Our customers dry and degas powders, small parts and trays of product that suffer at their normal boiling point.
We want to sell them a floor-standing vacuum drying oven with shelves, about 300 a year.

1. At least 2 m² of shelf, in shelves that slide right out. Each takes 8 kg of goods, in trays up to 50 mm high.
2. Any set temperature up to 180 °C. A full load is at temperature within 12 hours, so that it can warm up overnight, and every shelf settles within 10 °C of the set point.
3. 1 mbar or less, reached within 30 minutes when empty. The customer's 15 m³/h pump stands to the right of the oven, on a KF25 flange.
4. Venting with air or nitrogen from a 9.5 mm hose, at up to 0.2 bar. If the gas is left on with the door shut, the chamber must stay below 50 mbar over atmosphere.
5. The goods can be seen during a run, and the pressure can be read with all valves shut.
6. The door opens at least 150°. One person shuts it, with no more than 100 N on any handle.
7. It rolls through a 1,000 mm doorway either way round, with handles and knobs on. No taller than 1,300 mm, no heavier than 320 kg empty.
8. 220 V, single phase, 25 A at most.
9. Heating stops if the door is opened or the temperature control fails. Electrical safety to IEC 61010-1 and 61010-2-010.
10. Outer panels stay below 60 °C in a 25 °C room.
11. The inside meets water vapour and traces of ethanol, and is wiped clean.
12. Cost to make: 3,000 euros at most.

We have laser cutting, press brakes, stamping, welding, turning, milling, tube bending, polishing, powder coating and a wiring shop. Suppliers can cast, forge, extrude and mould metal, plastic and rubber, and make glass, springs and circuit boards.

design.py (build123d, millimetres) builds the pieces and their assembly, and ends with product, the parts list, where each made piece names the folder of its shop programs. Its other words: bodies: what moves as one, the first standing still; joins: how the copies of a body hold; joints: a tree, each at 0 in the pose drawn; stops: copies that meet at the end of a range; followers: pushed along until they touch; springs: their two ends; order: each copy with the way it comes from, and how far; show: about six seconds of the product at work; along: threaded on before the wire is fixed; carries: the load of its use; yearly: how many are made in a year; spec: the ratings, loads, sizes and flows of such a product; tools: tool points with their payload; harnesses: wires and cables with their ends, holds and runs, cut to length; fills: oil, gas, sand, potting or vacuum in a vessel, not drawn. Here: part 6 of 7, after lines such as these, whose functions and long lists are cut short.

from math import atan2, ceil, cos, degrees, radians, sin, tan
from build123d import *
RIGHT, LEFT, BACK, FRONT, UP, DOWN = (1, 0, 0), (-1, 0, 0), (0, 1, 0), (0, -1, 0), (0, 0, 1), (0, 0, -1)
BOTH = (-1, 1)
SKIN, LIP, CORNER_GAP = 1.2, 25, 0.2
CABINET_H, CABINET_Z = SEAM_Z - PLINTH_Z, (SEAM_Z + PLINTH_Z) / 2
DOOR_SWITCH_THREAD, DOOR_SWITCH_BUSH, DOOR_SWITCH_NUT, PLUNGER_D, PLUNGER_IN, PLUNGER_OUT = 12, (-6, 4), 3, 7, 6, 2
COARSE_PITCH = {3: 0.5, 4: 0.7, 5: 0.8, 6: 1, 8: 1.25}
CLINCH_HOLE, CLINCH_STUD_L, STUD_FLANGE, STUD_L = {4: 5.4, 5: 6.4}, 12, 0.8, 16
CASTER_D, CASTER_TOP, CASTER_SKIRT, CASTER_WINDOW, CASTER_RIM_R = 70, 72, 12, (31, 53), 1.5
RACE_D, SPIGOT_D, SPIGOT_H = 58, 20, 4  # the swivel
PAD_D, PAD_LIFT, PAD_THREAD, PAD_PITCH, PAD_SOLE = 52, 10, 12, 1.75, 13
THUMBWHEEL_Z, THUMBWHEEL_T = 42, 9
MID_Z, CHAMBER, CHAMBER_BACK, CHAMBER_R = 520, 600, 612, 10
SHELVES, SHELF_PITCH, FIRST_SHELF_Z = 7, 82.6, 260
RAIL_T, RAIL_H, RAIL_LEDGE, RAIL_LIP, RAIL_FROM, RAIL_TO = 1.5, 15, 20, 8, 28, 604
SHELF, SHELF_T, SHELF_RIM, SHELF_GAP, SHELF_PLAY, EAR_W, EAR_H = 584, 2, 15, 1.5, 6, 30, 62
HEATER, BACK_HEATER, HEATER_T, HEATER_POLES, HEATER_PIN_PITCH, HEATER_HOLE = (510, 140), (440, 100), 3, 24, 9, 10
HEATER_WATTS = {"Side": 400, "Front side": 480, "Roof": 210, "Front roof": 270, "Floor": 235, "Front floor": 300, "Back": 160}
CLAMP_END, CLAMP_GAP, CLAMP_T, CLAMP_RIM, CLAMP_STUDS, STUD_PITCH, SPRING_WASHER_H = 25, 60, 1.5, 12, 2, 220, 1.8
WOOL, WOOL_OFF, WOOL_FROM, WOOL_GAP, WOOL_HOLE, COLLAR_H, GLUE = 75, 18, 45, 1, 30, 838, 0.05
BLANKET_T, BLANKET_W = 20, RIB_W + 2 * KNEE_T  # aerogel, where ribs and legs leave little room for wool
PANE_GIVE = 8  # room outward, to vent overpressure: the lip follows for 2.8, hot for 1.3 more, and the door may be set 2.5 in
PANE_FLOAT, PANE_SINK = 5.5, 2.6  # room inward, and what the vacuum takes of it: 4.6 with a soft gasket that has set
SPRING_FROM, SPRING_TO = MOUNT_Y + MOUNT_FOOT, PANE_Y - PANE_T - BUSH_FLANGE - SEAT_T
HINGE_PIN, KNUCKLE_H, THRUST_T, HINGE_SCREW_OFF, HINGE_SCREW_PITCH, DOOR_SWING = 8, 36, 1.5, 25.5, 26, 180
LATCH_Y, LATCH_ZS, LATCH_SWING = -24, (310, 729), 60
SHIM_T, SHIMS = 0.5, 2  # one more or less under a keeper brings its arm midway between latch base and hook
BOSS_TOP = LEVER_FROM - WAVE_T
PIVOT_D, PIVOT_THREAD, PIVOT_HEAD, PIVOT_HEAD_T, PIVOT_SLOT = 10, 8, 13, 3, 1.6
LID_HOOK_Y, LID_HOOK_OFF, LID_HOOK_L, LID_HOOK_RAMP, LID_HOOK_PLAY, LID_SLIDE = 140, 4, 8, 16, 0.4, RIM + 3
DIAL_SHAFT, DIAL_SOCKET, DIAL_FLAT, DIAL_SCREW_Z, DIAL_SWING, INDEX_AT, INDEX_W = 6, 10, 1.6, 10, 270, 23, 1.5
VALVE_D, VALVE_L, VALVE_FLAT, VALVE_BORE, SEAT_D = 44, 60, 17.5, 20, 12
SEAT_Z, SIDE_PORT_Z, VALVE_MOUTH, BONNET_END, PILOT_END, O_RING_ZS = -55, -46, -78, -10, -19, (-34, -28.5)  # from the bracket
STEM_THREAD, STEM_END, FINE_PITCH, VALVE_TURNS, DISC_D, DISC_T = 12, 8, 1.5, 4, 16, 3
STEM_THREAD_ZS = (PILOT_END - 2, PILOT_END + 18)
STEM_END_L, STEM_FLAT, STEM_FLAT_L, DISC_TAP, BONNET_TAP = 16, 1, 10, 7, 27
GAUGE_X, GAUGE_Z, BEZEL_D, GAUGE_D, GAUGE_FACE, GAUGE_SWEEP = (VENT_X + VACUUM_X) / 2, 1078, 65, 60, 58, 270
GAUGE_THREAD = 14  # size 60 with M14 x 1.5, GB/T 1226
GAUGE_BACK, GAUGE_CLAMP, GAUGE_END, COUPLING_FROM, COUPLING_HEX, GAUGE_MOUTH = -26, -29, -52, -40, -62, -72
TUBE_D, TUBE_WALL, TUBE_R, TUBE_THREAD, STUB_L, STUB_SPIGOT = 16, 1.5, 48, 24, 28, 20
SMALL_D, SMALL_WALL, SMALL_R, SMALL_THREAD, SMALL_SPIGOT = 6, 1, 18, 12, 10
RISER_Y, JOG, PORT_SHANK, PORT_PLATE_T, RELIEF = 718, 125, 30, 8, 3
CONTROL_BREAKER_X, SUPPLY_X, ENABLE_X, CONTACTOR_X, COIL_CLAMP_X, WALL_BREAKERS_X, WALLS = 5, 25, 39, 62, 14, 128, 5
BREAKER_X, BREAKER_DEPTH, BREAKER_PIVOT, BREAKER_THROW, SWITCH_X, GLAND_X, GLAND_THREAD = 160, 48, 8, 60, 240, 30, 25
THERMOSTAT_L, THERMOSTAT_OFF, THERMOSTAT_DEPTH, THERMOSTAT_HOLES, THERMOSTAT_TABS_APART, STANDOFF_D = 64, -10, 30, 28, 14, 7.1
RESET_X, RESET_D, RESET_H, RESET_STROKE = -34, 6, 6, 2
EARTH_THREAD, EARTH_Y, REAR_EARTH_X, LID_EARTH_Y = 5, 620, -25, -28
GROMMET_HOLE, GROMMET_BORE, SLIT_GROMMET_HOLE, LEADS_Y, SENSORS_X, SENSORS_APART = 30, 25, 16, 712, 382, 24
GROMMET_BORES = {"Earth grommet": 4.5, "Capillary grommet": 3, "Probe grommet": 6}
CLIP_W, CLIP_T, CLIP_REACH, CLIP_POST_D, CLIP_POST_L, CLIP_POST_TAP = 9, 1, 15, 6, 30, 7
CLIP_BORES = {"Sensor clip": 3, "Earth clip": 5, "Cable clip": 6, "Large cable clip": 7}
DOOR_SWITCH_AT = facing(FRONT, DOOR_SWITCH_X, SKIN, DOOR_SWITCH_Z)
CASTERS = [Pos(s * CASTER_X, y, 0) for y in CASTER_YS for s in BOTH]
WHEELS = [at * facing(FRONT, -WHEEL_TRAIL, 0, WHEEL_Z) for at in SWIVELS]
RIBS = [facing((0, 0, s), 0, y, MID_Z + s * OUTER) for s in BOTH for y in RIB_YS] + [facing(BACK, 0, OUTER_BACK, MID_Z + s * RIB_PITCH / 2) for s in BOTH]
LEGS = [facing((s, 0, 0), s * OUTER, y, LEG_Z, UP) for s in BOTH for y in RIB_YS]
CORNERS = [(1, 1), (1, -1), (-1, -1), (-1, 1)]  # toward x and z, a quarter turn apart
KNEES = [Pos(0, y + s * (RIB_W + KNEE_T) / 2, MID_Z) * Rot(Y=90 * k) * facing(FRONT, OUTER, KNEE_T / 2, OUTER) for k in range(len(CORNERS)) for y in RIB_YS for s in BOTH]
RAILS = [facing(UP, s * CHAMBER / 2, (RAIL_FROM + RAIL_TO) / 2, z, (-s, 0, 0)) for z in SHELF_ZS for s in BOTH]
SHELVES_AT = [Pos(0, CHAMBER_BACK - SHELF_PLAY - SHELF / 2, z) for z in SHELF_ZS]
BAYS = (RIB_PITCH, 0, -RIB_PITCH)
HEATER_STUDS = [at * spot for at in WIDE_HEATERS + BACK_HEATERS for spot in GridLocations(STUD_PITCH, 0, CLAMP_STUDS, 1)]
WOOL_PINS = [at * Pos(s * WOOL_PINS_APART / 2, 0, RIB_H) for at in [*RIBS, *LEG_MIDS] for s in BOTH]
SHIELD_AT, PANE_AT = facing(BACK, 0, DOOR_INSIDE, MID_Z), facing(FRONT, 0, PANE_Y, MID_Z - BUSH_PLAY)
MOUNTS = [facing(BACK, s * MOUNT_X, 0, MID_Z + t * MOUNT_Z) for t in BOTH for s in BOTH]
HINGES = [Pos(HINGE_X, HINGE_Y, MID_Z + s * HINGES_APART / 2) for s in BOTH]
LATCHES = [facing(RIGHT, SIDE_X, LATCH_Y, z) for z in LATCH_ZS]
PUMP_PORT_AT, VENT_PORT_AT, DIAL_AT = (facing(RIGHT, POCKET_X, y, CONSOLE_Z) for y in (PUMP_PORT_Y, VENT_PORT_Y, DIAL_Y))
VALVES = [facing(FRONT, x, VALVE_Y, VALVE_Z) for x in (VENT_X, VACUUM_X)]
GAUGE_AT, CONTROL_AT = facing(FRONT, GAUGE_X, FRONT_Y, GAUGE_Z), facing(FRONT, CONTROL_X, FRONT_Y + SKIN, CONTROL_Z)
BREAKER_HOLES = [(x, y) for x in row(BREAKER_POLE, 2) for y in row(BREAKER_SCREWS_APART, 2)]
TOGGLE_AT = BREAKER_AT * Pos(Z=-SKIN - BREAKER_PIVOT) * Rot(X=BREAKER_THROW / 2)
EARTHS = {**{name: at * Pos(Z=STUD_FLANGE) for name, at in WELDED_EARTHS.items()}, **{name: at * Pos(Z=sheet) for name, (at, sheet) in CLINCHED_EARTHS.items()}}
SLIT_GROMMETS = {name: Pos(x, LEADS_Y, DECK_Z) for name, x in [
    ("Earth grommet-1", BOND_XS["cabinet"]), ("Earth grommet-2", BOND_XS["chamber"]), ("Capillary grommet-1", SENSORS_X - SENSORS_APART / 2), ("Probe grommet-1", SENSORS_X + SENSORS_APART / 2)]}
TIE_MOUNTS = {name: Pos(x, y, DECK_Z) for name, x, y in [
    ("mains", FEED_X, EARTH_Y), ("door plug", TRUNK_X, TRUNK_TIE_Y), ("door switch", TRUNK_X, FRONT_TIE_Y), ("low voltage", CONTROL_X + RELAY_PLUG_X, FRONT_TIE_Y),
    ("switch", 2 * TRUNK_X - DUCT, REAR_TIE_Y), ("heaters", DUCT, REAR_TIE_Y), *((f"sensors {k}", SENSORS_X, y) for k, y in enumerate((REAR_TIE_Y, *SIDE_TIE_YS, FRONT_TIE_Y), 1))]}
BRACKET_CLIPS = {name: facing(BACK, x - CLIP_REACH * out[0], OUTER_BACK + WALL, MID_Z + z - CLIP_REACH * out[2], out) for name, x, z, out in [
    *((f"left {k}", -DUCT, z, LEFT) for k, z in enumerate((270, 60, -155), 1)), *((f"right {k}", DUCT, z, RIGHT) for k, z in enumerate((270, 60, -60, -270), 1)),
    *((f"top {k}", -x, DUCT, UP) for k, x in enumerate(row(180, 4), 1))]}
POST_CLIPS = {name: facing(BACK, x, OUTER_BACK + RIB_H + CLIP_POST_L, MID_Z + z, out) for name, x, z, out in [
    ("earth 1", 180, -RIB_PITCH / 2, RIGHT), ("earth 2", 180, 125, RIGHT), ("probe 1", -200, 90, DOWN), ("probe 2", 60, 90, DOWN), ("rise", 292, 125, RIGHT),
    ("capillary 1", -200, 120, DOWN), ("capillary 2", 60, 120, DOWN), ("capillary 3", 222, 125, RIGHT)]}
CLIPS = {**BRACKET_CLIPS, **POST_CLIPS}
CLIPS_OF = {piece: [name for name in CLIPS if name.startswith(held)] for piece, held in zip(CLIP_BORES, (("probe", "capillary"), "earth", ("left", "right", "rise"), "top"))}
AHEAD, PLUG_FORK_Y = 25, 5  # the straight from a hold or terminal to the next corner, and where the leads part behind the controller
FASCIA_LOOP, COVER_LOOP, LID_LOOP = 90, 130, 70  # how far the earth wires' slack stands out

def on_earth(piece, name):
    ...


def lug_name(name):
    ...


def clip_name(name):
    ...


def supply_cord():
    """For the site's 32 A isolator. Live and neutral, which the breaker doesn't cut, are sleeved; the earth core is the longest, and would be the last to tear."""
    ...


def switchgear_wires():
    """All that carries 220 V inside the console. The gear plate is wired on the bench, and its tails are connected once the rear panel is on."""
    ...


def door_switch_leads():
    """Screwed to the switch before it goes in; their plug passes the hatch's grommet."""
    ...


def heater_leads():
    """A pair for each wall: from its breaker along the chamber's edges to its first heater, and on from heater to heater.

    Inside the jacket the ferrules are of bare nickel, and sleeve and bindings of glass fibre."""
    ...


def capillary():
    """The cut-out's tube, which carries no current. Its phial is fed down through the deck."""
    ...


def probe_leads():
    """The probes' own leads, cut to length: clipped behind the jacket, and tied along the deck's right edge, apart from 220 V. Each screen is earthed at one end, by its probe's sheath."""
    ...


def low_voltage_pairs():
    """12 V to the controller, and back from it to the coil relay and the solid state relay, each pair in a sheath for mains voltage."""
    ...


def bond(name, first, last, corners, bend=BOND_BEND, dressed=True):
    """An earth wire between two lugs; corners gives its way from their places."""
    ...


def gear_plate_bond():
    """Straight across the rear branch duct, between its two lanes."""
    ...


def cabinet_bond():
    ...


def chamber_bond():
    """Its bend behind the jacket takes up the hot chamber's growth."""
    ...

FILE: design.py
def harnesses():
    """The bonds of lid, fascia and covers have loops, so that each stays earthed while it is drawn clear."""
    return [
        supply_cord(), switchgear_wires(), door_switch_leads(), heater_leads(), probe_leads(), capillary(), low_voltage_pairs(), gear_plate_bond(), cabinet_bond(), chamber_bond(),
        bond("Rear panel", "rear panel", "to rear panel", lambda a, b: [(a.X, a.Y, b.Z + 10), (a.X, b.Y - 32, b.Z), b - (0, 32, 0)]),
        bond("Fascia", "fascia", "to fascia", lambda a, b: [a + (-FASCIA_LOOP, 0, AHEAD), b + (-FASCIA_LOOP, 0, AHEAD)]),
        bond("Lid", "to lid", "lid", lambda a, b: [a + (0, -AHEAD, 10), (a.X, a.Y - LID_LOOP, b.Z - 40), (b.X - LID_LOOP, a.Y, b.Z - 10), b - (LID_LOOP, 0, 0)], AHEAD, dressed=False),
        bond("Back cover", "to back cover", "back cover", lambda a, b: [a + (-COVER_LOOP / 2, 0, 5), a + (-COVER_LOOP, 0, 40), b - (COVER_LOOP, 5, 0)], 2 * AHEAD, dressed=False),
    ]


def every(piece, count, first=1):
    """The names of count copies."""
    return [f"{piece}-{k}" for k in range(first, first + count)]


def pairs(ones, others, how):
    """Joins each of the ones to its share of the others."""
    return [[one, others[k * len(others) // len(ones)], how] for k, one in enumerate(ones)]


def put(names, way=None, travel=None, path=None):
    step = {"put": [names] if isinstance(names, str) else names}
    return {**step, "path": path} if path else {**step, "from": way, "travel": travel} if way else step


def group(name, *steps):
    return {"group": name, "steps": list(steps)}


def earthing(name, travel=60):
    """Puts lock washer, lug and nut on an earth stud."""
    stack = [on_earth("Earth washer", name), lug_name(name), *["Earth spring washer-1"] * (name == "chamber"), on_earth("Earth nut", name)]
    return [put(copy, [round(v) for v in EARTHS[name].z_axis.direction], travel) for copy in stack]


def clipping(*names):
    """Shuts these clips round their wires and screws them down, one by one."""
    return [put(copy, BACK, 30) for name in names for copy in (clip_name(name), f"Clip screw-{list(CLIPS).index(name) + 1}")]


def thread(male, d, pitch, z0, z1, x=0, y=0):
    return {"male": male, "d": d, "pitch": pitch, "from": [x, y, z0], "to": [x, y, z1]}


def made(material, finish, *names, **more):
    return {name: {"folder": name.lower().replace(" ", "_"), "material": material, "finish": finish, **more} for name in names}


def bought(what, material, finish, grams, **more):
    return {"bought": what, "material": material, "finish": finish, "grams": grams, **more}


def standard(what, *names):
    return {name: {"bought": what, "material": STAINLESS, "finish": STAINLESS} for name in names}


def joint(name, kind, on, at, axis, **more):
    return {"name": name, "type": kind, "on": on, "moves": name, "at": list(at.position), "axis": axis, **more}


STAINLESS, WHITE = "stainless steel 304", "#e9ebee paint"
HARD_STAINLESS = "stainless steel 17-4PH"  # bar that is bought aged; greased, it runs in 304 without galling
CASTER, GAUGE = "levelling castor 250 kg, plate 73, height 82", "Bourdon vacuum gauge GB/T 1226 size 60, case 60, bezel 65, 0 to -1 bar, M14 x 1.5 at the back, with panel clamp"
THERMOSTAT, BREAKER = "capillary limit thermostat 50 to 300 C, 250 V 16 A, over-temperature cut-out with manual reset", "two-pole circuit breaker switch 250 V 32 A, panel mount"
DOOR_SWITCH = "plunger limit switch 250 V 15 A, panel mount M12 x 1, for 200 C"
LATCH_NAMES, VALVE_NAMES = ("lower latch", "upper latch"), ("vent valve", "vacuum valve")
UNLATCHED = {name: -LATCH_SWING for name in LATCH_NAMES}
OPEN = {**UNLATCHED, "door": -110}
VALVE_OPEN = 360 * VALVE_TURNS
HALF_NAMES, LINE_NAMES = every("Chamber half", 2), ["Vacuum line-1", "Vent line-1", "Pump line-1", "Gas line-1"]
MODULE_NAMES = ["End stop-1", *every("Rail terminal", 2), "Control breaker-1", "Power supply-1", "Coil relay-1", "Contactor-1", *every("Wall breaker", WALLS), "Earth terminal-1"]
HEATED_WALLS = [(LEFT, [*every("Side heater", 2), "Front side heater-1"]), (RIGHT, [*every("Side heater", 2, 3), "Front side heater-2"]),
                (UP, [*every("Roof heater", 2), "Front roof heater-1"]), (DOWN, [*every("Floor heater", 2), "Front floor heater-1"]), (BACK, every("Back heater", 3))]
WELL_CLAMPS = {"Heater clamp-1": ["Well-3", "Well-4"], "Heater clamp-4": ["Well-1"]}
JACKET_SLABS = [(DOWN, "Floor wool-1"), (UP, "Roof wool-1"), (BACK, "Back wool-1"), (LEFT, "Left wool-1"), (RIGHT, "Right wool-1")]


def on_studs(piece, wall):
    count = len(BAYS) * CLAMP_STUDS
    return every(piece, count, wall * count + 1)


def clamping(wall, way):
    """Puts a wall's clamps on; one that carries sensors' wells has them welded on beforehand."""
    clamps = every("Back clamp", len(BAYS)) if way == BACK else every("Heater clamp", len(BAYS), wall * len(BAYS) + 1)
    if clamps[0] not in WELL_CLAMPS:
        return [put(clamps, way, 110)]
    return [group(clamps[0], put(clamps[0]), put(WELL_CLAMPS[clamps[0]], way, 30)), put(f"@{clamps[0]}", way, 110), put(clamps[1:], way, 110)]


def nearest(piece, places, to):
    return f"{piece}-{1 + min(range(len(places)), key=lambda k: (places[k].position - to.position).length)}"


def wall_at(place):
    return "Chamber back-1" if place.position.Y > CHAMBER_BACK else HALF_NAMES[place.position.Z > MID_Z]


product = {
    "name": "Vacuum drying oven, 215 L",
    "yearly": 300,
    "pieces": {
        **made("mild steel S235", WHITE, "Base pan", "Runner", "Hinge post", "Latch post", "Hinge stile", "Latch stile", "Door beam", "Door boss", "Valve bracket"),
        **made("steel DC01", WHITE, "Left side", "Right side", "Front panel", "Back cover", "Door pan", "Console left", "Console right", "Port pocket", "Dial pocket",
               "Deck", "Deck joist", "Hatch", "Controller carrier", "Front rail", "Fascia tab", "Rear panel", "Lid", "Lid hook", "Lid bracket"),
        **made("steel DC01", "#a82412 paint", "Fascia"),
        **made("galvanised steel DX51D", "zinc steel", "Gear plate"),
        **made("aluminium 5052-H32", "aluminium", "Shelf", "Rating plate", "Warning plate"),
        **made("aluminium 6063-T6", "black anodised aluminium", "Heat sink"),
        **made(STAINLESS, STAINLESS, "Chamber half", "Chamber back", "Chamber flange", "Rib", "Leg", "Knee", "Foot", "Shelf rail", "Heater clamp", "Door liner", "Pane post", "Pane cap",
               "Back clamp", "Lifting eye", "Lead bracket", "Foot sleeve", "Flange bush", "Keeper shim", "Roller pin", "Vacuum line", "Vent line", "Pump line", "Gas line", "Gauge line"),
        # Leaves, lever, keeper and base are of CF8, the cast grade of 304
        **made(STAINLESS, STAINLESS, "Door leaf", "Fixed leaf", "Latch lever", "Keeper"),
        **made(STAINLESS, STAINLESS, "Latch base", threads=[thread(False, PIVOT_THREAD, 1, 0, BOSS_TOP)]),
        **made(HARD_STAINLESS, STAINLESS, "Hinge pin"),
        **made(HARD_STAINLESS, STAINLESS, "Latch pivot", threads=[thread(True, PIVOT_THREAD, 1, BOSS_TOP - 1.5, 0.2)]),
        **made(STAINLESS, STAINLESS, "Tube stub", "Suction stub", threads=[thread(True, TUBE_THREAD, FINE_PITCH, STUB_L - 12, STUB_L)]),
        **made(STAINLESS, STAINLESS, "Gauge stub", threads=[thread(True, SMALL_THREAD, FINE_PITCH, STUB_L - 12, STUB_L)]),
        **made(STAINLESS, STAINLESS, "Pump port", "Vent port", threads=[thread(True, TUBE_THREAD, FINE_PITCH, -RELIEF, -PORT_SHANK)]),

        **made(STAINLESS, STAINLESS, "Valve body", threads=[thread(False, TUBE_THREAD, FINE_PITCH, 0, BONNET_END), thread(True, TUBE_THREAD, FINE_PITCH, -VALVE_L - 6, VALVE_MOUTH)]),
        **made(STAINLESS, STAINLESS, "Valve stem", threads=[thread(True, STEM_THREAD, FINE_PITCH, *STEM_THREAD_ZS)]),
        **made("brass C360", "brass", "Valve bonnet", threads=[thread(True, TUBE_THREAD, FINE_PITCH, 0, BONNET_END), thread(False, STEM_THREAD, FINE_PITCH, PILOT_END, PILOT_END + BONNET_TAP)]),
        **made("mild steel S235", "zinc steel", "Port plate", threads=[thread(False, TUBE_THREAD, FINE_PITCH, 0, PORT_PLATE_T)]),
        **made("mild steel S235", "zinc steel", "Front foot guide", "Rear foot guide"),
        **made("brass C360", "brass", "Knob insert"),
        **made("phosphor bronze", "phosphor bronze", "Thrust washer", "Latch roller"),
        **made("spring steel", "spring steel", "Pane spring"),
        **made("G10 laminate", "#8fa67a plastic", "Foot pad"),
        **made("mica sheet", "#b9a98a plastic", "Heat break"),
        **made("PTFE", "white plastic", "Pane bush", "Pane pad", "Valve disc"),
        **made("silicone", "#d8dcd6 plastic", "Door gasket", "Keypad"),  # the gasket is of a compound for 250 C and 70 Shore A
        **made("PC", "clear", "Shield"),
        **made("PET", "#14607f plastic", "Controller face"),
        **made("bakelite", "black plastic", "Valve knob"),
        **made("acetal (POM)", "black plastic", "Dial"),
        **made("FR4", "green plastic", "Controller board"),
        "Caster plate": bought(CASTER, "mild steel S235", "zinc steel", 250),
        "Caster housing": bought(CASTER, "aluminium A380", "#b5b2a5 paint", 280, threads=[thread(False, PAD_THREAD, PAD_PITCH, THUMBWHEEL_Z + THUMBWHEEL_T + PAD_LIFT, CASTER_TOP - SPIGOT_H)]),
        "Caster wheel": bought(CASTER, "PA6", "white plastic", 30),
        "Caster thumbwheel": bought(CASTER, "PA6", "#c01810 plastic", 20),
        "Caster axle": bought(CASTER, "mild steel S235", "zinc steel", 10),
        "Caster screw": bought(CASTER, "mild steel S235", "zinc steel", 45, threads=[thread(True, PAD_THREAD, PAD_PITCH, THUMBWHEEL_Z + THUMBWHEEL_T, CASTER_TOP - SPIGOT_H)]),
        "Caster pad": bought(CASTER, "rubber NBR", "black rubber", 80),
        "Door switch": bought(DOOR_SWITCH, "bakelite", "black plastic", 35, threads=[thread(True, DOOR_SWITCH_THREAD, 1, *DOOR_SWITCH_BUSH)]),
        "Door switch plunger": bought(DOOR_SWITCH, "PPS-GF40", "black plastic", 2),
        "Door switch nut": bought("panel nut M12 x 1", "brass C360", "chrome", 3, threads=[thread(False, DOOR_SWITCH_THREAD, 1, 0, DOOR_SWITCH_NUT)]),
        "Latch washer": bought("wave washer 10.2 x 15, 1.2 high when free", "stainless spring steel 301", STAINLESS, 0.3),  # drawn flat, at its fitted height
        "Glazing tape": bought("double-sided foam glazing tape 25 x 2", "foam", "grey plastic", 80),
        "Pane": bought("tempered glass pane 680 x 800 x 19, drilled and edge-ground before tempering", "glass", "clear", 25700),
        **{f"{wall} heater": bought(f"mica heating plate 220 V {watts} W, {length} x {width}", STAINLESS, STAINLESS, grams)
           for wall, watts in HEATER_WATTS.items() for length, width, grams in [(*BACK_HEATER, 420) if wall == "Back" else (*HEATER, 680)]},
        **{f"{wall} wool": bought(f"foil-faced mineral wool slab, {thick} thick, 80 kg/m3", "mineral wool", "#cdbf8a plastic", grams)
           for wall, thick, grams in (("Left", WOOL, 2010), ("Right", WOOL, 2010), ("Floor", WOOL, 1650), ("Roof", WOOL, 1660), ("Back", WOOL, 3220), ("Left front", 42, 355), ("Right front", 42, 345))},
        **{f"{place} blanket": bought(f"silica aerogel blanket in glass-fibre mat, {BLANKET_T} thick, cut to {size}", "glass fabric", "grey plastic", grams)
           for place, size, grams in (("Leg", "766 x 76", 233), ("Floor", "596 x 76", 181), ("Roof", "644 x 76", 192), ("Lower back", "608 x 60", 146), ("Upper back", "608 x 60", 144))},
        "Wool pin": bought("capacitor-discharge insulation pin 3 x 32", STAINLESS, STAINLESS, 2),
        "Wool clip": bought("self-locking insulation clip 38, for a pin of 3", STAINLESS, STAINLESS, 3.5),
        "Upper wool block": bought("foil-faced mineral wool slab, 50 thick, 80 kg/m3, cut to 235 x 145", "mineral wool", "#cdbf8a plastic", 130),
        "Lower wool block": bought("foil-faced mineral wool slab, 50 thick, 80 kg/m3, cut to 145 x 145", "mineral wool", "#cdbf8a plastic", 80),
        "Small wool plug": bought("mineral wool core 30 x 30, slit", "mineral wool", "#cdbf8a plastic", 2),
        "Large wool plug": bought("mineral wool core 46 x 30, slit", "mineral wool", "#cdbf8a plastic", 4),
        "Flange tape": bought("glass-fibre tape 20 x 2 with silicone adhesive, for 260 C", "glass fabric", "white plastic", 65),
        "Lead bush": bought("steatite lead-through bush 20 x 15 x 67", "steatite", "white plastic", 26),
        "Well": bought("weld-in thermowell 8 x 220, bore 6.2", STAINLESS, STAINLESS, 35),
        "Well sleeving": bought("glass-fibre sleeving 3.5 x 6", "glass fabric", "white plastic", 3),
        "Well cap": bought("pierced end cap for a tube of 8", "silicone", "black rubber", 0.7),
        "Probe": bought("Pt100 probe 6 x 60, class A, for 400 C, with 2.5 m of screened three-core lead", STAINLESS, STAINLESS, 10),
        "Cut-out sensor": bought("sensing phial of the capillary thermostat 6 x 60", STAINLESS, STAINLESS, 10),  # one unit with the thermostat
        **{name: bought(f"weld stud ISO 13918 PT M{d} x {STUD_L}", STAINLESS, STAINLESS, grams, threads=[thread(True, d, COARSE_PITCH[d], 1, STUD_L)])
           for name, d, grams in (("Heater stud", 6, 4), ("Earth stud", EARTH_THREAD, 2.6))},
        "Heater washer": bought("conical spring washer DIN 6796 6, 2 high when free", "stainless spring steel 301", STAINLESS, 1.4),
        "Carrier stud": bought("weld stud ISO 13918 PT M4 x 10", "mild steel S235", "steel", 1, threads=[thread(True, 4, 0.7, 1, 10)]),
        "Carrier washer": bought("heavy washer DIN 7349 4.3", STAINLESS, STAINLESS, 1.2),
        "Foot washer": bought("heavy washer DIN 7349 8.4", STAINLESS, STAINLESS, 9),
        "Guide washer": bought("heavy washer DIN 7349 6.4", STAINLESS, STAINLESS, 4.6),
        "Earth washer": bought("toothed lock washer DIN 6798 A 5.3", STAINLESS, STAINLESS, 0.3),
        "Earth lug": bought("crimp ring lug M5 for 4 mm2", "copper", "tin", 2),
        "Chamber earth lug": bought("pure nickel crimp ring lug M5 for 4 mm2, angled 90 degrees, for 650 C", "nickel alloy 200", "nickel", 2),
        "Earth spring washer": bought("conical spring washer DIN 6796 5, 1.55 high when free", "stainless spring steel 301", STAINLESS, 0.7),
        "Tube nut": bought("tube nut ISO 8434-1 N S16, M24 x 1.5", STAINLESS, STAINLESS, 62, threads=[thread(False, TUBE_THREAD, FINE_PITCH, -10, 0)]),
        "Cutting ring": bought("cutting ring ISO 8434-1 CR 16", STAINLESS, STAINLESS, 4),
        "Small cutting ring": bought("cutting ring ISO 8434-1 CR 6", STAINLESS, STAINLESS, 1.5),
        "Small tube nut": bought("tube nut ISO 8434-1 N L6, M12 x 1.5", STAINLESS, STAINLESS, 9, threads=[thread(False, SMALL_THREAD, FINE_PITCH, -7, 0)]),
        "Stem O-ring": {"bought": "ORING 16x2.4", "material": "rubber FKM"},
        "Dust cap": bought("KF25 dust cap", "LDPE", "#d5d5d2 plastic", 2, flexible=True),
        "Gauge case": bought(GAUGE, STAINLESS, "chrome", 110, threads=[thread(True, GAUGE_THREAD, FINE_PITCH, GAUGE_BACK, GAUGE_END)]),
        "Gauge dial": bought(GAUGE, "aluminium 5052-H32", "white paint", 6),
        "Gauge needle": bought(GAUGE, "aluminium 5052-H32", "black paint", 0.3),
        "Gauge lens": bought(GAUGE, "PC", "clear", 6),
        "Gauge clamp": bought("panel clamp for a gauge of 60", "steel DC01", "zinc steel", 44),
        "Gauge coupling": bought("gauge coupling ISO 8434-1 L6 to M14 x 1.5, with its sealing ring", STAINLESS, STAINLESS, 45,
                                 threads=[thread(False, GAUGE_THREAD, FINE_PITCH, COUPLING_FROM, GAUGE_END), thread(True, SMALL_THREAD, FINE_PITCH, COUPLING_HEX, GAUGE_MOUTH)]),
        "Display": bought("LED display, 4 digits, 35 x 15, red", "PBT-GF30", "#7a0c16 plastic", 5),
        "Lamp": bought("3 mm indicator LED on a spacer", "PC", "#2c4a3a plastic", 0.2),
        "Thermostat": bought(THERMOSTAT, "steel DC01", "zinc steel", 70, threads=[thread(False, 4, 0.7, -SKIN, -SKIN - 8, s * THERMOSTAT_HOLES / 2) for s in BOTH]),
        "Thermostat shaft": bought(THERMOSTAT, "brass C360", "brass", 6),
        "Reset button": bought(THERMOSTAT, "PA6", "#c01810 plastic", 0.6),
        "Trunk duct": bought("slotted wiring duct 40 x 60, 325 long", "PVC", "grey plastic", 73),
        "Trunk lid": bought("lid for a wiring duct 40 wide, 325 long", "PVC", "grey plastic", 35),
        "Branch duct": bought("slotted wiring duct 40 x 40, 320 long", "PVC", "grey plastic", 59),
        "Branch lid": bought("lid for a wiring duct 40 wide, 320 long", "PVC", "grey plastic", 34),
        "DIN rail": bought("top-hat rail EN 60715 35 x 7.5, 205 long", "galvanised steel DX51D", "zinc steel", 73),
        "End stop": bought("end stop for a top-hat rail, 6.2 wide", "PA6 V0", "grey plastic", 5),
        "Rail terminal": bought("rail terminal block 6.2 wide, four screw clamps, 500 V 32 A", "PA6 V0", "grey plastic", 15),
        "Earth terminal": bought("rail earth terminal block 6.2 wide, for 4 mm2", "PA6 V0", "#7fb52a plastic", 20),
        "Comb bar": bought("insulated plug-in comb busbar, two poles, five modules, 10 mm2, 63 A", "PVC", "light grey plastic", 35),
        "Control breaker": bought("rail circuit breaker 250 V C 2 A, two protected poles in one module", "PA6 V0", "light grey plastic", 120),
        "Power supply": bought("rail power supply 220 V to 12 V 15 W", "PC V0", "dark grey plastic", 80),
        "Contactor": bought("rail contactor, two poles 40 A, coil 220 V", "PA6 V0", "light grey plastic", 230),
        "Wall breaker": bought("rail circuit breaker 250 V B 8 A, two protected poles in one module, with sockets for a plug-in comb busbar", "PA6 V0", "light grey plastic", 120),
        "Coil relay": bought("rail interface relay 6.2 wide, coil 12 V, contact 250 V 6 A", "PA6 V0", "grey plastic", 30),
        "Relay": bought("solid state relay 240 V 40 A, input 3 to 32 V", "PBT-GF30 V0", "black plastic", 110),
        "Breaker": bought(BREAKER, "bakelite", "black plastic", 200, threads=[thread(False, 3, 0.5, -SKIN, -SKIN - 7, *hole) for hole in BREAKER_HOLES]),
        "Breaker lever": bought(BREAKER, "PA6", "blue plastic", 5),
        "Switch": {"bought": "SWITCH rocker"},
        "Gland": bought("cable gland M25 x 1.5 with cord grip", "PA6", "black plastic", 20, threads=[thread(True, GLAND_THREAD, FINE_PITCH, 0, -9)]),
        "Gland nut": bought("gland lock nut M25 x 1.5", "PA6", "black plastic", 3, threads=[thread(False, GLAND_THREAD, FINE_PITCH, 0, 6)]),
        "Grommet": bought("cable grommet for a hole of 30", "silicone", "black rubber", 3),
        **{name: bought(f"slit cable grommet {bore} for a hole of {SLIT_GROMMET_HOLE}", "silicone", "black rubber", 1.5) for name, bore in GROMMET_BORES.items()},
        "Tie mount": bought("push-in cable tie mount for a hole of 4.8, heat stabilised for 105 C", "PA6", "black plastic", 0.6),
        **{name: bought(f"P-clip {bundle} x {CLIP_W} for M4, lined with glass fibre, for 450 C", STAINLESS, STAINLESS, 2) for name, bundle in CLIP_BORES.items()},
        "Clip post": bought("tapped weld stud ISO 13918 IT M4, 6 x 30", STAINLESS, STAINLESS, 6, threads=[thread(False, 4, 0.7, CLIP_POST_L, CLIP_POST_L - CLIP_POST_TAP)]),
        "Line grommet": bought("grommet 16 for a hole of 24", "silicone", "black rubber", 3),
        "Small line grommet": bought("grommet 6 for a hole of 24", "silicone", "black rubber", 4),
        **standard("ISO7380 M4x6", "Thermostat screw", "Clip screw"),
        **standard("ISO7380 M4x8", "Cover screw", "Liner screw", "Port screw"),
        **standard("ISO7380 M5x10", "Deck screw"),
        **standard("ISO7380 M5x16", "Flange screw"),
        **standard("ISO7380 M6x12", "Fixed leaf screw"),
        **standard("ISO7045 M3x6", "Board screw", "Breaker screw"),
        **standard("ISO7045 M3x8", "Disc screw"),
        **standard("ISO7045 M4x8", "Fascia screw", "Plate screw"),
        **standard("ISO7045 M4x10", "Relay screw"),
        **standard("ISO7045 M4x12", "Sink screw"),
        **standard("ISO10642 M5x12", "Latch screw"),
        **standard("ISO10642 M5x16", "Cap screw"),
        **standard("ISO10642 M6x16", "Hinge screw"),
        **standard("ISO4017 M6x12", "Caster bolt"),
        **standard("ISO4017 M6x20", "Guide bolt"),
        **standard("ISO4017 M8x45", "Foot bolt"),
        **standard("ISO4026 M5x8", "Knob screw"),
        **standard("ISO4026 M4x12", "Dial screw"),
        **standard("ISO4032 M4", "Carrier nut"),
        **standard("ISO4032 M5", "Earth nut"),
        **standard("ISO4032 M6", "Heater nut"),
        **standard("ISO4035 M14x1.5", "Gauge nut"),
        **standard("ISO7089 M16", "Seat washer"),
        **standard("TAPPING 3.5x9.5", "Duct screw"),
        **standard("DIN6799 6", "Hinge clip"),
        **standard("CLINCH M4", "Cover nut", "Plate nut"),
        **standard("CLINCH M5", "Deck nut"),
        **standard("STANDOFF M4x12", "Standoff"),
        **standard("STANDOFF M3x8", "Board post"),
        **standard("STUD M5x12", "Panel earth stud"),
    },
    "bodies": {
        "frame": ["Base pan-1"],
        "door": ["Door pan-1", "Hinge stile-1", "Latch stile-1", "Door liner-1", "Shield-1", *every("Door beam", 2), *every("Door boss", 8), *every("Liner screw", 8),
                 "Glazing tape-1", *every("Pane post", 4), *every("Pane spring", 4), *every("Pane cap", 4),
                 *every("Pane pad", 4), *every("Cap screw", 4), *every("Door leaf", 2), *every("Hinge screw", 6), *every("Latch base", 2), *every("Latch washer", 2), *every("Latch pivot", 2), *every("Latch screw", 4)],
        "pane": ["Pane-1", *every("Pane bush", 4), *every("Seat washer", 4)],
        **{name: [f"Latch lever-{k}"] for k, name in enumerate(LATCH_NAMES, 1)},
        **{name: [*(f"{piece}-{k}" for piece in ("Valve stem", "Valve disc", "Disc screw", "Knob insert", "Valve knob", "Knob screw")), *every("Stem O-ring", 2, 2 * k - 1)]
           for k, name in enumerate(VALVE_NAMES, 1)},
        "door switch": ["Door switch plunger-1"],
        "needle": ["Gauge needle-1"],
        "cut-out dial": ["Thermostat shaft-1", "Dial-1", "Dial screw-1"],
        "reset": ["Reset button-1"],
        "breaker": ["Breaker lever-1"],
        **{f"shelf {k}": [f"Shelf-{k}"] for k in range(1, SHELVES + 1)},
        **{f"swivel {k}": [f"Caster housing-{k}", f"Caster axle-{k}"] for k in range(1, 5)},
        **{f"wheel {k}": [f"Caster wheel-{k}"] for k in range(1, 5)},
        **{f"pad {k}": [f"Caster screw-{k}", f"Caster pad-{k}", f"Caster thumbwheel-{k}"] for k in range(1, 5)},
    },
    "joins": [
        # Threads that turn or shake are set with threadlocker, on the chamber of a grade for 230 C: latch pivots, the bolts of casters, feet and guides, and the screws of flange, hinges, latches, caps, discs and knobs
        # Cabinet, console and door: MIG stitches and spot welds, dressed before coating. No bead is drawn, and pressed nuts, studs and standoffs are self-clinching
        *pairs([*every("Runner", 2), "Left side-1", "Right side-1"], ["Base pan-1"], "weld"),
        *pairs(["Hinge post-1", "Front panel-1", "Latch post-1", "Front panel-1"], ["Left side-1", "Right side-1"], "weld"),
        *pairs(every("Cover nut", 8), ["Left side-1", "Right side-1"], "press"),
        *pairs(every("Deck nut", 6), ["Left side-1", "Right side-1"], "press"),
        *pairs(every("Foot pad", 4), ["Base pan-1"], "glue"),  # silicone for 250 C
        *pairs(["Rating plate-1", "Warning plate-1"], ["Right side-1"], "glue"),
        *pairs(["Deck-1", "Front rail-1", "Fascia tab-1"], ["Console left-1"], "weld"),
        *pairs(["Deck-1", "Front rail-1", "Fascia tab-2", "Port pocket-1", "Dial pocket-1"], ["Console right-1"], "weld"),
        *pairs(["Valve bracket-1", "Earth stud-1", "Earth stud-4", *every("Deck joist", 3)], ["Deck-1"], "weld"),
        *pairs(every("Cover nut", 4, 9), ["Console left-1", "Console right-1"], "press"),
        *pairs(every("Cover nut", 2, 13), every("Lid bracket", 2), "press"),
        *pairs(every("Cover nut", 4, 15), every("Fascia tab", 2), "press"),
        *pairs(every("Plate nut", 6), ["Gear plate-1"], "press"),
        *pairs(every("Standoff", 4) + every("Plate nut", 2, 7), ["Deck-1"], "press"),
        *pairs(every("Lid hook", 2) + every("Lid bracket", 2), ["Lid-1"], "weld"),
        *pairs(["Hinge stile-1", "Latch stile-1", *every("Door beam", 2)], ["Door pan-1"], "weld"),
        *[[beam, stile, "weld"] for beam in every("Door beam", 2) for stile in ("Hinge stile-1", "Latch stile-1")],
        *pairs(["Door pan-1", "Shield-1"], ["Glazing tape-1"], "glue"),
        *pairs(every("Door boss", 8), every("Door beam", 2), "weld"),
        *pairs(every("Pane post", 4), every("Door beam", 2), "weld"),
        *pairs(every("Caster thumbwheel", 4), every("Caster screw", 4), "press"),
        *pairs(every("Caster pad", 4), every("Caster screw", 4), "press"),  # thumbwheel and pad come moulded on their screw
        *pairs(every("Roller pin", 2), every("Keeper", 2), "weld"),  # TIG, from behind the arm, and dressed flush
        # Chamber: TIG, sealed from inside; ribs stitched outside
        [*HALF_NAMES, "weld"],
        *pairs(HALF_NAMES, ["Chamber back-1"], "weld"),
        *pairs(HALF_NAMES, ["Chamber flange-1"], "weld"),
        *[[leg, half, "weld"] for leg in every("Leg", 4) for half in HALF_NAMES],
        *[[f"Leg-{leg}", f"Rib-{rib}", "weld"] for leg in range(1, 5) for rib in range(1, 5) if leg % 2 == rib % 2],
        *pairs(every("Foot", 4), every("Leg", 4), "weld"),
        *[[f"Knee-{k}", other, "weld"] for k, at in enumerate(KNEES, 1) for other in (nearest("Rib", RIBS[:4], at), nearest("Leg", LEGS, at), wall_at(at))],
        *[[f"{piece}-{k}", wall_at(at), "weld"] for piece, places in (("Rib", RIBS), ("Shelf rail", RAILS), ("Heater stud", HEATER_STUDS)) for k, at in enumerate(places, 1)],
        *pairs(["Tube stub-1", "Suction stub-1", "Gauge stub-1", "Well-2", "Earth stud-3", *every("Lead bracket", len(BRACKET_CLIPS))], ["Chamber back-1"], "weld"),
        *[[f"Clip post-{k}", f"Rib-{5 + (at.position.Z > MID_Z)}", "weld"] for k, at in enumerate(POST_CLIPS.values(), 1)],
        *pairs(every("Lifting eye", 4), every("Rib", 2, 3), "weld"),
        ["Door gasket-1", "Chamber flange-1", "press"],
        ["Flange tape-1", "Chamber flange-1", "glue"],
        *[[well, clamp, "weld"] for clamp, wells in WELL_CLAMPS.items() for well in wells],
        *pairs(every("Well cap", 4), every("Well", 4), "press"),
        *pairs(["Upper wool block-1", "Lower wool block-1", "Small wool plug-1", "Large wool plug-1"], ["Back wool-1"], "press"),
        *pairs(every("Wool pin", len(WOOL_PINS)), every("Rib", 6) + every("Leg", 4), "weld"),
        *pairs(every("Wool clip", len(WOOL_PINS)), every("Wool pin", len(WOOL_PINS)), "clamp"),
        *pairs(["Left front wool-1", "Right front wool-1"], ["Front panel-1"], "glue"),
        *pairs(every("Lead bush", 6), [f"Leg-{k}" for k in (1, 2, 3, 4, 3, 4)], "glue"),  # ceramic cement for 1000 C
        # Valves and lines: no tool crimps the cutting rings, their nuts swage them on the tubes; the lines' grommets also grip their tubes
        *pairs(every("Tube stub", 2, 2), every("Valve body", 2), "weld"),
        *pairs(every("Valve knob", 2), every("Knob insert", 2), "overmould"),
        *pairs(every("Cutting ring", 8), LINE_NAMES, "crimp"),
        *pairs(every("Small cutting ring", 2), ["Gauge line-1"], "crimp"),
        ["Dust cap-1", "Pump port-1", "snap"],
        ["Gauge lens-1", "Gauge case-1", "crimp"],
        # Electrics
        *pairs(every("Carrier stud", 4), ["Fascia-1"], "weld"),
        *pairs(every("Board post", 6), ["Controller carrier-1"], "press"),
        *pairs(every("Display", 2) + every("Lamp", 4), ["Controller board-1"], "solder"),
        ["Controller face-1", "Controller carrier-1", "glue"],
        *pairs(MODULE_NAMES, ["DIN rail-1"], "snap"),
        *pairs(every("Grommet", 2), ["Deck-1", "Hatch-1"], "snap"),
        *pairs([*SLIT_GROMMETS, *every("Tie mount", len(TIE_MOUNTS))], ["Deck-1"], "snap"),
        *pairs(every("Wall breaker", WALLS), ["Comb bar-1"], "press"),  # its pins are pushed into their spring sockets
        *pairs(["Trunk lid-1", *every("Branch lid", 2)], ["Trunk duct-1", *every("Branch duct", 2)], "snap"),
        ["Switch-1", "Rear panel-1", "snap"],
        ["Earth stud-2", "Rear panel-1", "weld"],
        *pairs(every("Panel earth stud", 10), ["Lid bracket-2", "Back cover-1", "Base pan-1", "Deck-1", "Fascia-1", "Base pan-1", *4 * ["Deck-1"]], "press"),
    ],
    "joints": [
        # Both latches hold the door. The keys and the switch's rocker move too, and casters, switches, gauge and thermostat have their stops inside
        joint("door", "hinge", "frame", HINGES[0], UP, range=[-DOOR_SWING, 0], after=UNLATCHED, holds_by=["Latch lever-2", "Latch roller-2"]),
        joint("pane", "slide", "door", PANE_AT, BACK, range=[-PANE_GIVE, PANE_FLOAT], after=OPEN),
        *[joint(name, "hinge", "door", at, RIGHT, range=[-LATCH_SWING, 0], holds_by=[f"Latch washer-{k}", f"Latch lever-{k}"]) for k, (name, at) in enumerate(zip(LATCH_NAMES, LATCHES), 1)],
        joint("door switch", "slide", "frame", DOOR_SWITCH_AT, FRONT, range=[-PLUNGER_IN, PLUNGER_OUT]),
        *[joint(name, "screw", "frame", at, FRONT, pitch=FINE_PITCH, range=[0, VALVE_OPEN]) for name, at in zip(VALVE_NAMES, VALVES)],
        joint("needle", "hinge", "frame", GAUGE_AT, FRONT, range=[0, GAUGE_SWEEP], holds_by="load"),
        joint("cut-out dial", "hinge", "frame", DIAL_AT, RIGHT, range=[-DIAL_SWING, 0], holds_by=["Thermostat shaft-1", "Thermostat-1"]),
        joint("reset", "slide", "frame", DIAL_AT * Pos(X=RESET_X), LEFT, range=[0, RESET_STROKE]),
        joint("breaker", "hinge", "frame", TOGGLE_AT, RIGHT, range=[0, BREAKER_THROW], holds_by=["Breaker lever-1", "Breaker-1"]),
        *[joint(f"shelf {k}", "slide", "frame", at, FRONT, range=[-SHELF_PLAY, RAIL_TO - RAIL_FROM], after=OPEN, comes_out=True, lifts_off=True) for k, at in enumerate(SHELVES_AT, 1)],
        *[joint(f"swivel {k}", "hinge", "frame", at * Pos(Z=CASTER_TOP), UP) for k, at in enumerate(CASTERS, 1)],
        *[joint(f"wheel {k}", "hinge", f"swivel {k}", at, list(at.z_axis.direction)) for k, at in enumerate(WHEELS, 1)],
        *[joint(f"pad {k}", "screw", f"swivel {k}", at * Pos(Z=CASTER_TOP), UP, pitch=PAD_PITCH, range=[0, 360 * PAD_LIFT / PAD_PITCH]) for k, at in enumerate(CASTERS, 1)],
    ],
    "stops": [
        {"joint": "door", "at": -DOOR_SWING, "between": ["Door leaf-1", "Fixed leaf-1"]},
        {"joint": "pane", "at": PANE_FLOAT, "between": ["Pane-1", "Pane pad-1"]},
        {"joint": "pane", "at": -PANE_GIVE, "between": ["Seat washer-1", "Pane post-1"]},
        *[{"joint": name, "at": end, "between": [f"Latch lever-{k}", f"Latch base-{k}"]} for k, name in enumerate(LATCH_NAMES, 1) for end in (0, -LATCH_SWING)],
        *[{"joint": name, "at": 0, "between": [f"Valve disc-{k}", f"Valve body-{k}"]} for k, name in enumerate(VALVE_NAMES, 1)],
        *[{"joint": name, "at": VALVE_OPEN, "between": [f"Valve stem-{k}", f"Valve bonnet-{k}"]} for k, name in enumerate(VALVE_NAMES, 1)],
        *[{"joint": f"shelf {k}", "at": -SHELF_PLAY, "between": [f"Shelf-{k}", "Chamber back-1"]} for k in range(1, SHELVES + 1)],
    ],
    "followers": [{"joint": "door switch", "between": ["Door switch plunger-1", "Pane-1"], "toward": 1}],
    "springs": [{"copy": f"Pane spring-{k}", "from": ["door", list((at * Pos(Z=SPRING_FROM)).position)], "to": ["pane", list((at * Pos(Z=SPRING_TO)).position)]}
                for k, at in enumerate(MOUNTS, 1)],
    # Mains, 220 V 20.5 A by the cord (3 x 4 mm2), on in 4 mm2: breaker Q1, contactor K1, relay SSR in the live core, and the comb bar of the walls' breakers; and from Q1 to the controls' breaker F0.
    # Heaters, through a two-pole 8 A breaker (F1 to F5) and a pair of 1.5 mm2 a wall: each side 1280 W (5.8 A), roof 690 W, floor 770 W, back 480 W.
    # Control, 220 V in 0.75 mm2 behind F0 (2 A), the switch S1 and the terminals XL and XN: the 12 V supply G1, and cut-out B1, door switch S2 and coil relay K2 in series with K1's coil.
    # The cut-out stays open until it is reset by hand; the controller holds the coil relay in only while a run is on and no alarm stands.
    # Controller, 12 V 0.3 A from G1 at J1; each Pt100's screened three cores come in at J2, J5 and J7, and pairs go out from J3 to the relay's input and from J6 to K2.
    # Earth, in 4 mm2, one lug a stud: the cord's core to the deck; from the deck to rear panel, gear plate, lid, fascia, chamber and cabinet, and from the cabinet to the back cover.
    # The door holds nothing electric, and no wire crosses a joint.
    "harnesses": harnesses(),
    "tools": [{"on": f"Shelf-{k}", "at": list((at * Pos(Z=SHELF_T)).position), "payload_kg": 10} for k, at in enumerate(SHELVES_AT, 1)],
    "carries": [{"on": [shelf], "newtons": 100} for shelf in every("Shelf", SHELVES)],
    "fills": [{"in": "Chamber half-1", "of": "vacuum", "litres": 218}],
    # Each weldment is coated or passivated before anything is screwed to it, and threads are screwed in
    "order": [
        put("Base pan-1"), put(["Panel earth stud-3", "Panel earth stud-6"], DOWN, 40), put(every("Runner", 2), DOWN, 40),
        group("left wall", put("Left side-1"), put("Hinge post-1", RIGHT, 40), put(every("Cover nut", 4), FRONT, 10), put(every("Deck nut", 3), DOWN, 10)),
        group("right wall", put("Right side-1"), put("Latch post-1", LEFT, 40), put(every("Cover nut", 4, 5), FRONT, 10), put(every("Deck nut", 3, 4), DOWN, 10)),
        put("@left wall", LEFT, 60), put("Front panel-1", RIGHT, 60), put("@right wall", RIGHT, 60),
        *[put([f"Caster {part}-{k}" for part in ("plate", "housing", "wheel", "axle", "thumbwheel", "screw", "pad")], DOWN, 40) for k in range(1, 5)],
        *[put(every("Caster bolt", 16)[k::4], path=[[0, 0, -13], [30 * BOTH[k // 2], 30 * BOTH[k % 2], 0], [0, 0, -80]]) for k in range(4)],
        *[put(f"{side} front wool-1", path=[[0, 50, 0], [-40 * s, 0, 0], [0, 0, CABINET_H]]) for s, side in zip(BOTH, ("Left", "Right"))],
        group("door switch", put(["Door switch-1", "Door switch plunger-1"]), put("Door switch nut-2", FRONT, 30)),
        put("@door switch", BACK, 60), put("Door switch nut-1", FRONT, 20), put(every("Foot pad", 4), UP, 900), *earthing("cabinet"), *earthing("to back cover"),

        group("chamber", put("Chamber half-1"), put(every("Shelf rail", 8), FRONT, 620),
              group("roof", put("Chamber half-2"), put(every("Shelf rail", 6, 9), FRONT, 620)), put("@roof", UP, 50),
              group("back wall", put("Chamber back-1"), put(["Tube stub-1", "Suction stub-1", "Gauge stub-1", "Well-2", *every("Rib", 2, 5), "Earth stud-3"], BACK, 130),
                    put(every("Lead bracket", len(BRACKET_CLIPS)) + every("Clip post", len(POST_CLIPS)), BACK, 130)), put("@back wall", BACK, 130),
              put("Chamber flange-1", FRONT, 40), put(every("Rib", 2), DOWN, 60), put(every("Rib", 2, 3), UP, 60),
              put(every("Leg", 2), LEFT, 60), put(every("Leg", 2, 3), RIGHT, 60),
              *[put(every("Knee", 4, 4 * k + 1), [s, 0, t], 120) for k, (s, t) in enumerate(CORNERS)], put(every("Foot", 4), DOWN, 20), put(every("Lifting eye", 4), UP, 20),
              *[put(every("Wool pin", 4, 4 * k + 1), way, 60) for k, (way, _) in enumerate(JACKET_SLABS)],
              *[put(on_studs("Heater stud", k), way, 110) for k, (way, _) in enumerate(HEATED_WALLS)],
              *[step for k, (way, heaters) in enumerate(HEATED_WALLS)
                for step in (put(heaters, way, 110), *clamping(k, way), put(on_studs("Heater washer", k), way, 110), put(on_studs("Heater nut", k), way, 110))],
              put(every("Lead bush", 2), path=[[0, 70, 0], [-90, 0, 0]]), put(every("Lead bush", 4, 3), path=[[0, 70, 0], [90, 0, 0]]), *clipping(*BRACKET_CLIPS), *earthing("chamber", 110),
              put(every("Floor blanket", 2), DOWN, 110), put(every("Roof blanket", 2), UP, 110), put(["Lower back blanket-1", "Upper back blanket-1"], BACK, 110),
              put(every("Leg blanket", 2), LEFT, 110), put(every("Leg blanket", 2, 3), RIGHT, 110),
              *[put(names, way, 110) for k, (way, wool) in enumerate(JACKET_SLABS) for names in (wool, every("Wool clip", 4, 4 * k + 1))],
              put(["Small wool plug-1", "Large wool plug-1"], BACK, 75), put("Flange tape-1", FRONT, 10), put(every("Heat break", 12), FRONT, 10)),
        put("@chamber", path=[[0, 0, WOOL_GAP], [0, 50, 0], [0, 0, CABINET_H]]), put(every("Flange bush", 12), FRONT, 20), put(every("Flange screw", 12), FRONT, 20),
        put(every("Front foot guide", 2) + every("Rear foot guide", 2), DOWN, 40), put(every("Guide washer", 8), DOWN, 40), put(every("Guide bolt", 8), DOWN, 40),
        put(every("Foot sleeve", 4), DOWN, 40), put(every("Foot washer", 4), DOWN, 40), put(every("Foot bolt", 4), DOWN, 60),
        *[group(f"tab {k}", put(f"Fascia tab-{k}"), put(every("Cover nut", 2, 13 + 2 * k), way, 10)) for k, way in enumerate((RIGHT, LEFT), 1)],
        group("deck", put("Deck-1"), put([*every("Standoff", 4), *every("Plate nut", 2, 7), "Panel earth stud-4", *every("Panel earth stud", 4, 7)], DOWN, 20), put(every("Deck joist", 3), DOWN, 20)),
        group("console", put("Console right-1"), put(every("Cover nut", 2, 11), FRONT, 10), put(["Port pocket-1", "Dial pocket-1"], LEFT, 60), put("@tab 2", LEFT, 60), put("@deck", LEFT, 60),
              put(["Valve bracket-1", "Earth stud-1", "Earth stud-4"], UP, 30),
              group("console wall", put("Console left-1"), put(every("Cover nut", 2, 9), FRONT, 10), put("@tab 1", RIGHT, 60)), put("@console wall", LEFT, 60),
              put("Front rail-1", UP, 30), put(["Grommet-1", *every("Tie mount", len(TIE_MOUNTS))], UP, 20)),
        put("@console", UP, 50), put(every("Deck screw", 6), UP, 20), put("Trunk duct-1", UP, 200), put(every("Duct screw", 3, 5), UP, 200),
        group("hatch", put("Hatch-1"), put("Grommet-2", UP, 20)), put("@hatch", path=[[0, 0, 100], [0, 60, 0], [0, 0, 120]]), put(every("Plate screw", 2, 7), UP, 200),
        put(every("Earth grommet", 2), UP, 20), *earthing("to chamber"), *earthing("to cabinet"), *clipping("earth 1", "earth 2"),
        *[step for k in (1, 2) for step in (
            group(f"valve body {k}", put(f"Valve body-{k}"), put(f"Tube stub-{k + 1}", RIGHT, 20)),
            group(f"valve stem {k}", put(f"Valve stem-{k}"), put(every("Stem O-ring", 2, 2 * k - 1), BACK, 40), put(f"Valve disc-{k}", BACK, 10), put(f"Disc screw-{k}", BACK, 15)),
            put(f"@valve body {k}", path=[[0, 110, 0], [0, 0, 200]]), put(f"@valve stem {k}", FRONT, 80), put(f"Valve bonnet-{k}", FRONT, 90))],
        *[group(name, put(name), *[{"put": [f"Line grommet-{k + 1}"], "along": name}] * (k < 2),
                *[put(f"{piece}-{end}", way, 30) for end, way in enumerate(ways, 2 * k + 1) for piece in ("Tube nut", "Cutting ring")])
          for k, (name, ways) in enumerate(zip(LINE_NAMES, 2 * [(FRONT, FRONT)] + 2 * [(LEFT, RIGHT)]))],
        *[put(f"@{name}", path=[[13, 0, 0], [0, 0, 42], [-30, 0, 0], [0, 70, 0], [0, 0, 180]]) for name in LINE_NAMES[2:]],
        put(every("Port plate", 2), path=[[0, 0, 45], [-40, 0, 0], [0, 0, 120]]), put(every("Port screw", 4), RIGHT, 50),
        put(["Pump port-1", "Vent port-1"], RIGHT, 80), put("Dust cap-1", RIGHT, 20),
        *[put(f"@{name}", BACK, 760) for name in LINE_NAMES[:2]],
        group("switchgear", put("Gear plate-1"), put(every("Plate nut", 6), DOWN, 10), put(["DIN rail-1", "Heat sink-1", *every("Branch duct", 2)], UP, 20), put(every("Plate screw", 2, 5) + every("Sink screw", 4) + every("Duct screw", 4), UP, 70),
              put([*MODULE_NAMES, "Relay-1"], UP, 70), put(every("Relay screw", 2), UP, 70), put("Comb bar-1", path=[[0, -15, 0], [0, 0, 70]])),
        put("@switchgear", UP, 200), put(every("Plate screw", 4), UP, 200),
        put(["Thermostat-1", "Thermostat shaft-1", "Reset button-1"], path=[[-50, 0, 0], [0, 0, 150]]), put(every("Thermostat screw", 2), RIGHT, 50), put("Dial-1", RIGHT, 50),
        put("Dial screw-1", path=[[0, 0, -20], [50, 0, 0]]),
        put([*every("Probe", 3), "Cut-out sensor-1"], BACK, 260), put(every("Well sleeving", 4), BACK, 200), put(every("Well cap", 4), BACK, 40),
        put(["Capillary grommet-1", "Probe grommet-1"], UP, 20), *clipping(*CLIPS_OF["Sensor clip"], "rise"),
        group("board", put("Controller board-1"), put([*every("Display", 2), *every("Lamp", 4)], FRONT, 20)),
        group("controller", put("Controller carrier-1"), put(every("Board post", 6), BACK, 20), put("Keypad-1", BACK, 20), put("@board", BACK, 20), put(every("Board screw", 6), BACK, 20),
              put("Controller face-1", FRONT, 20)),
        group("fascia", put("Fascia-1"), put("Panel earth stud-5", DOWN, 20), *earthing("fascia"),
              put(every("Carrier stud", 4), BACK, 80), put("@controller", BACK, 80), put(every("Carrier washer", 4), BACK, 80), put(every("Carrier nut", 4), BACK, 80),
              put([f"Gauge {part}-1" for part in ("case", "dial", "needle", "lens")], FRONT, 70),
              put("Gauge clamp-1", BACK, 80), put("Gauge nut-1", BACK, 80), put("Gauge coupling-1", BACK, 80)),
        put("@fascia", FRONT, 130), put(every("Fascia screw", 2), LEFT, 20), put(every("Fascia screw", 2, 3), RIGHT, 20), *earthing("to fascia"),
        group("gauge line", put("Gauge line-1"), {"put": ["Small line grommet-1"], "along": "Gauge line-1"},
              put(every("Small tube nut", 2), FRONT, 20), put(every("Small cutting ring", 2), FRONT, 20)), put("@gauge line", BACK, 780), put(["Upper wool block-1", "Lower wool block-1"], BACK, 90),
        *[step for k in (1, 2) for step in (group(f"knob {k}", put(f"Knob insert-{k}"), put(f"Valve knob-{k}", FRONT, 20)), put(f"@knob {k}", FRONT, 30))],
        put(every("Knob screw", 2), DOWN, 40),
        group("rear panel", put("Rear panel-1"), put("Earth stud-2", FRONT, 60), put(["Breaker-1", "Breaker lever-1"], FRONT, 60),
              put([*every("Breaker screw", 4), "Switch-1", "Gland-1"], BACK, 30), put("Gland nut-1", FRONT, 60), *earthing("rear panel")),
        put("@rear panel", BACK, 70), *earthing("cord"), *earthing("to rear panel"), *earthing("to gear plate"), put([*every("Branch lid", 2), "Trunk lid-1"], UP, 150), *earthing("to lid"),
        group("left bracket", put("Lid bracket-1"), put("Cover nut-13", FRONT, 20)),
        group("right bracket", put("Lid bracket-2"), put("Cover nut-14", FRONT, 20), put("Panel earth stud-1", UP, 40)),
        group("lid", put("Lid-1"), put(every("Lid hook", 2), DOWN, 20), put("@left bracket", DOWN, 50), put("@right bracket", DOWN, 50), *earthing("lid")),
        put("@lid", path=[[0, -LID_SLIDE, 0], [0, 0, 80]]),
        group("back cover", put("Back cover-1"), put("Panel earth stud-2", BACK, 20), *earthing("back cover")), put("@back cover", BACK, 40), put(every("Cover screw", 14), BACK, 20),
        put("Rating plate-1", RIGHT, 10), put("Warning plate-1", RIGHT, 10),
        put("Door gasket-1", FRONT, 40), put(every("Shelf", SHELVES), FRONT, 640),
        *[group(f"hinge {k}", put(f"Fixed leaf-{k}"), put(every("Thrust washer", 2, 2 * k - 1), FRONT, 30), put(f"Door leaf-{k}", FRONT, 30), put(f"Hinge pin-{k}", UP, 90),
                put(f"Hinge clip-{k}", LEFT, 20)) for k in (1, 2)],
        group("pane", put("Pane-1"), put(every("Pane bush", 4), FRONT, 30)),
        group("door", put("Door pan-1"), put(["Hinge stile-1", "Latch stile-1"], BACK, 60), put(every("Door beam", 2), BACK, 60),
              put(every("Door boss", 8) + every("Pane post", 4), BACK, 60), put("Glazing tape-1", BACK, 70), put("Shield-1", BACK, 70),
              put("Door liner-1", BACK, 70), put(every("Liner screw", 8), BACK, 50), put(every("Pane spring", 4), BACK, 70), put(every("Seat washer", 4), BACK, 50),
              put("@pane", BACK, 50), put(every("Pane pad", 4), BACK, 20), put(every("Pane cap", 4), BACK, 20), put(every("Cap screw", 4), BACK, 30),
              put(every("Latch base", 2), RIGHT, 20), put(every("Latch screw", 4), RIGHT, 40)),
        put("@door", FRONT, 100), put("@hinge 1", LEFT, 30), put("@hinge 2", LEFT, 30), put(every("Hinge screw", 6) + every("Fixed leaf screw", 6), LEFT, 30),
        *[put(every("Keeper shim", 2, 2 * k + 1), RIGHT, 40) for k in range(SHIMS)],
        *[step for k in (1, 2) for step in (
            group(f"keeper {k}", put(f"Keeper-{k}"), put(f"Latch roller-{k}", RIGHT, 20), put(f"Roller pin-{k}", RIGHT, 20)), put(f"@keeper {k}", RIGHT, 40))],
        put(every("Latch screw", 4, 5), RIGHT, 40), put(every("Latch washer", 2), RIGHT, 40), put(every("Latch lever", 2), RIGHT, 40), put(every("Latch pivot", 2), RIGHT, 40),
    ],
    "show": [
        {"move": {"breaker": BREAKER_THROW, "vacuum valve": VALVE_OPEN, "needle": GAUGE_SWEEP, "pane": PANE_SINK, "cut-out dial": -DIAL_SWING / 2}, "seconds": 1.2},
        {"move": {"vacuum valve": 0}, "light": True, "seconds": 0.7},
        {"move": {"vent valve": VALVE_OPEN, "needle": 0, "pane": 0}, "seconds": 0.9},
        {"move": UNLATCHED, "seconds": 0.7},
        {"move": {"door": OPEN["door"], "pane": PANE_FLOAT}, "seconds": 1.6},
        {"move": {"shelf 2": 270, "shelf 4": 190, "shelf 6": 110}, "seconds": 1.2},
    ],
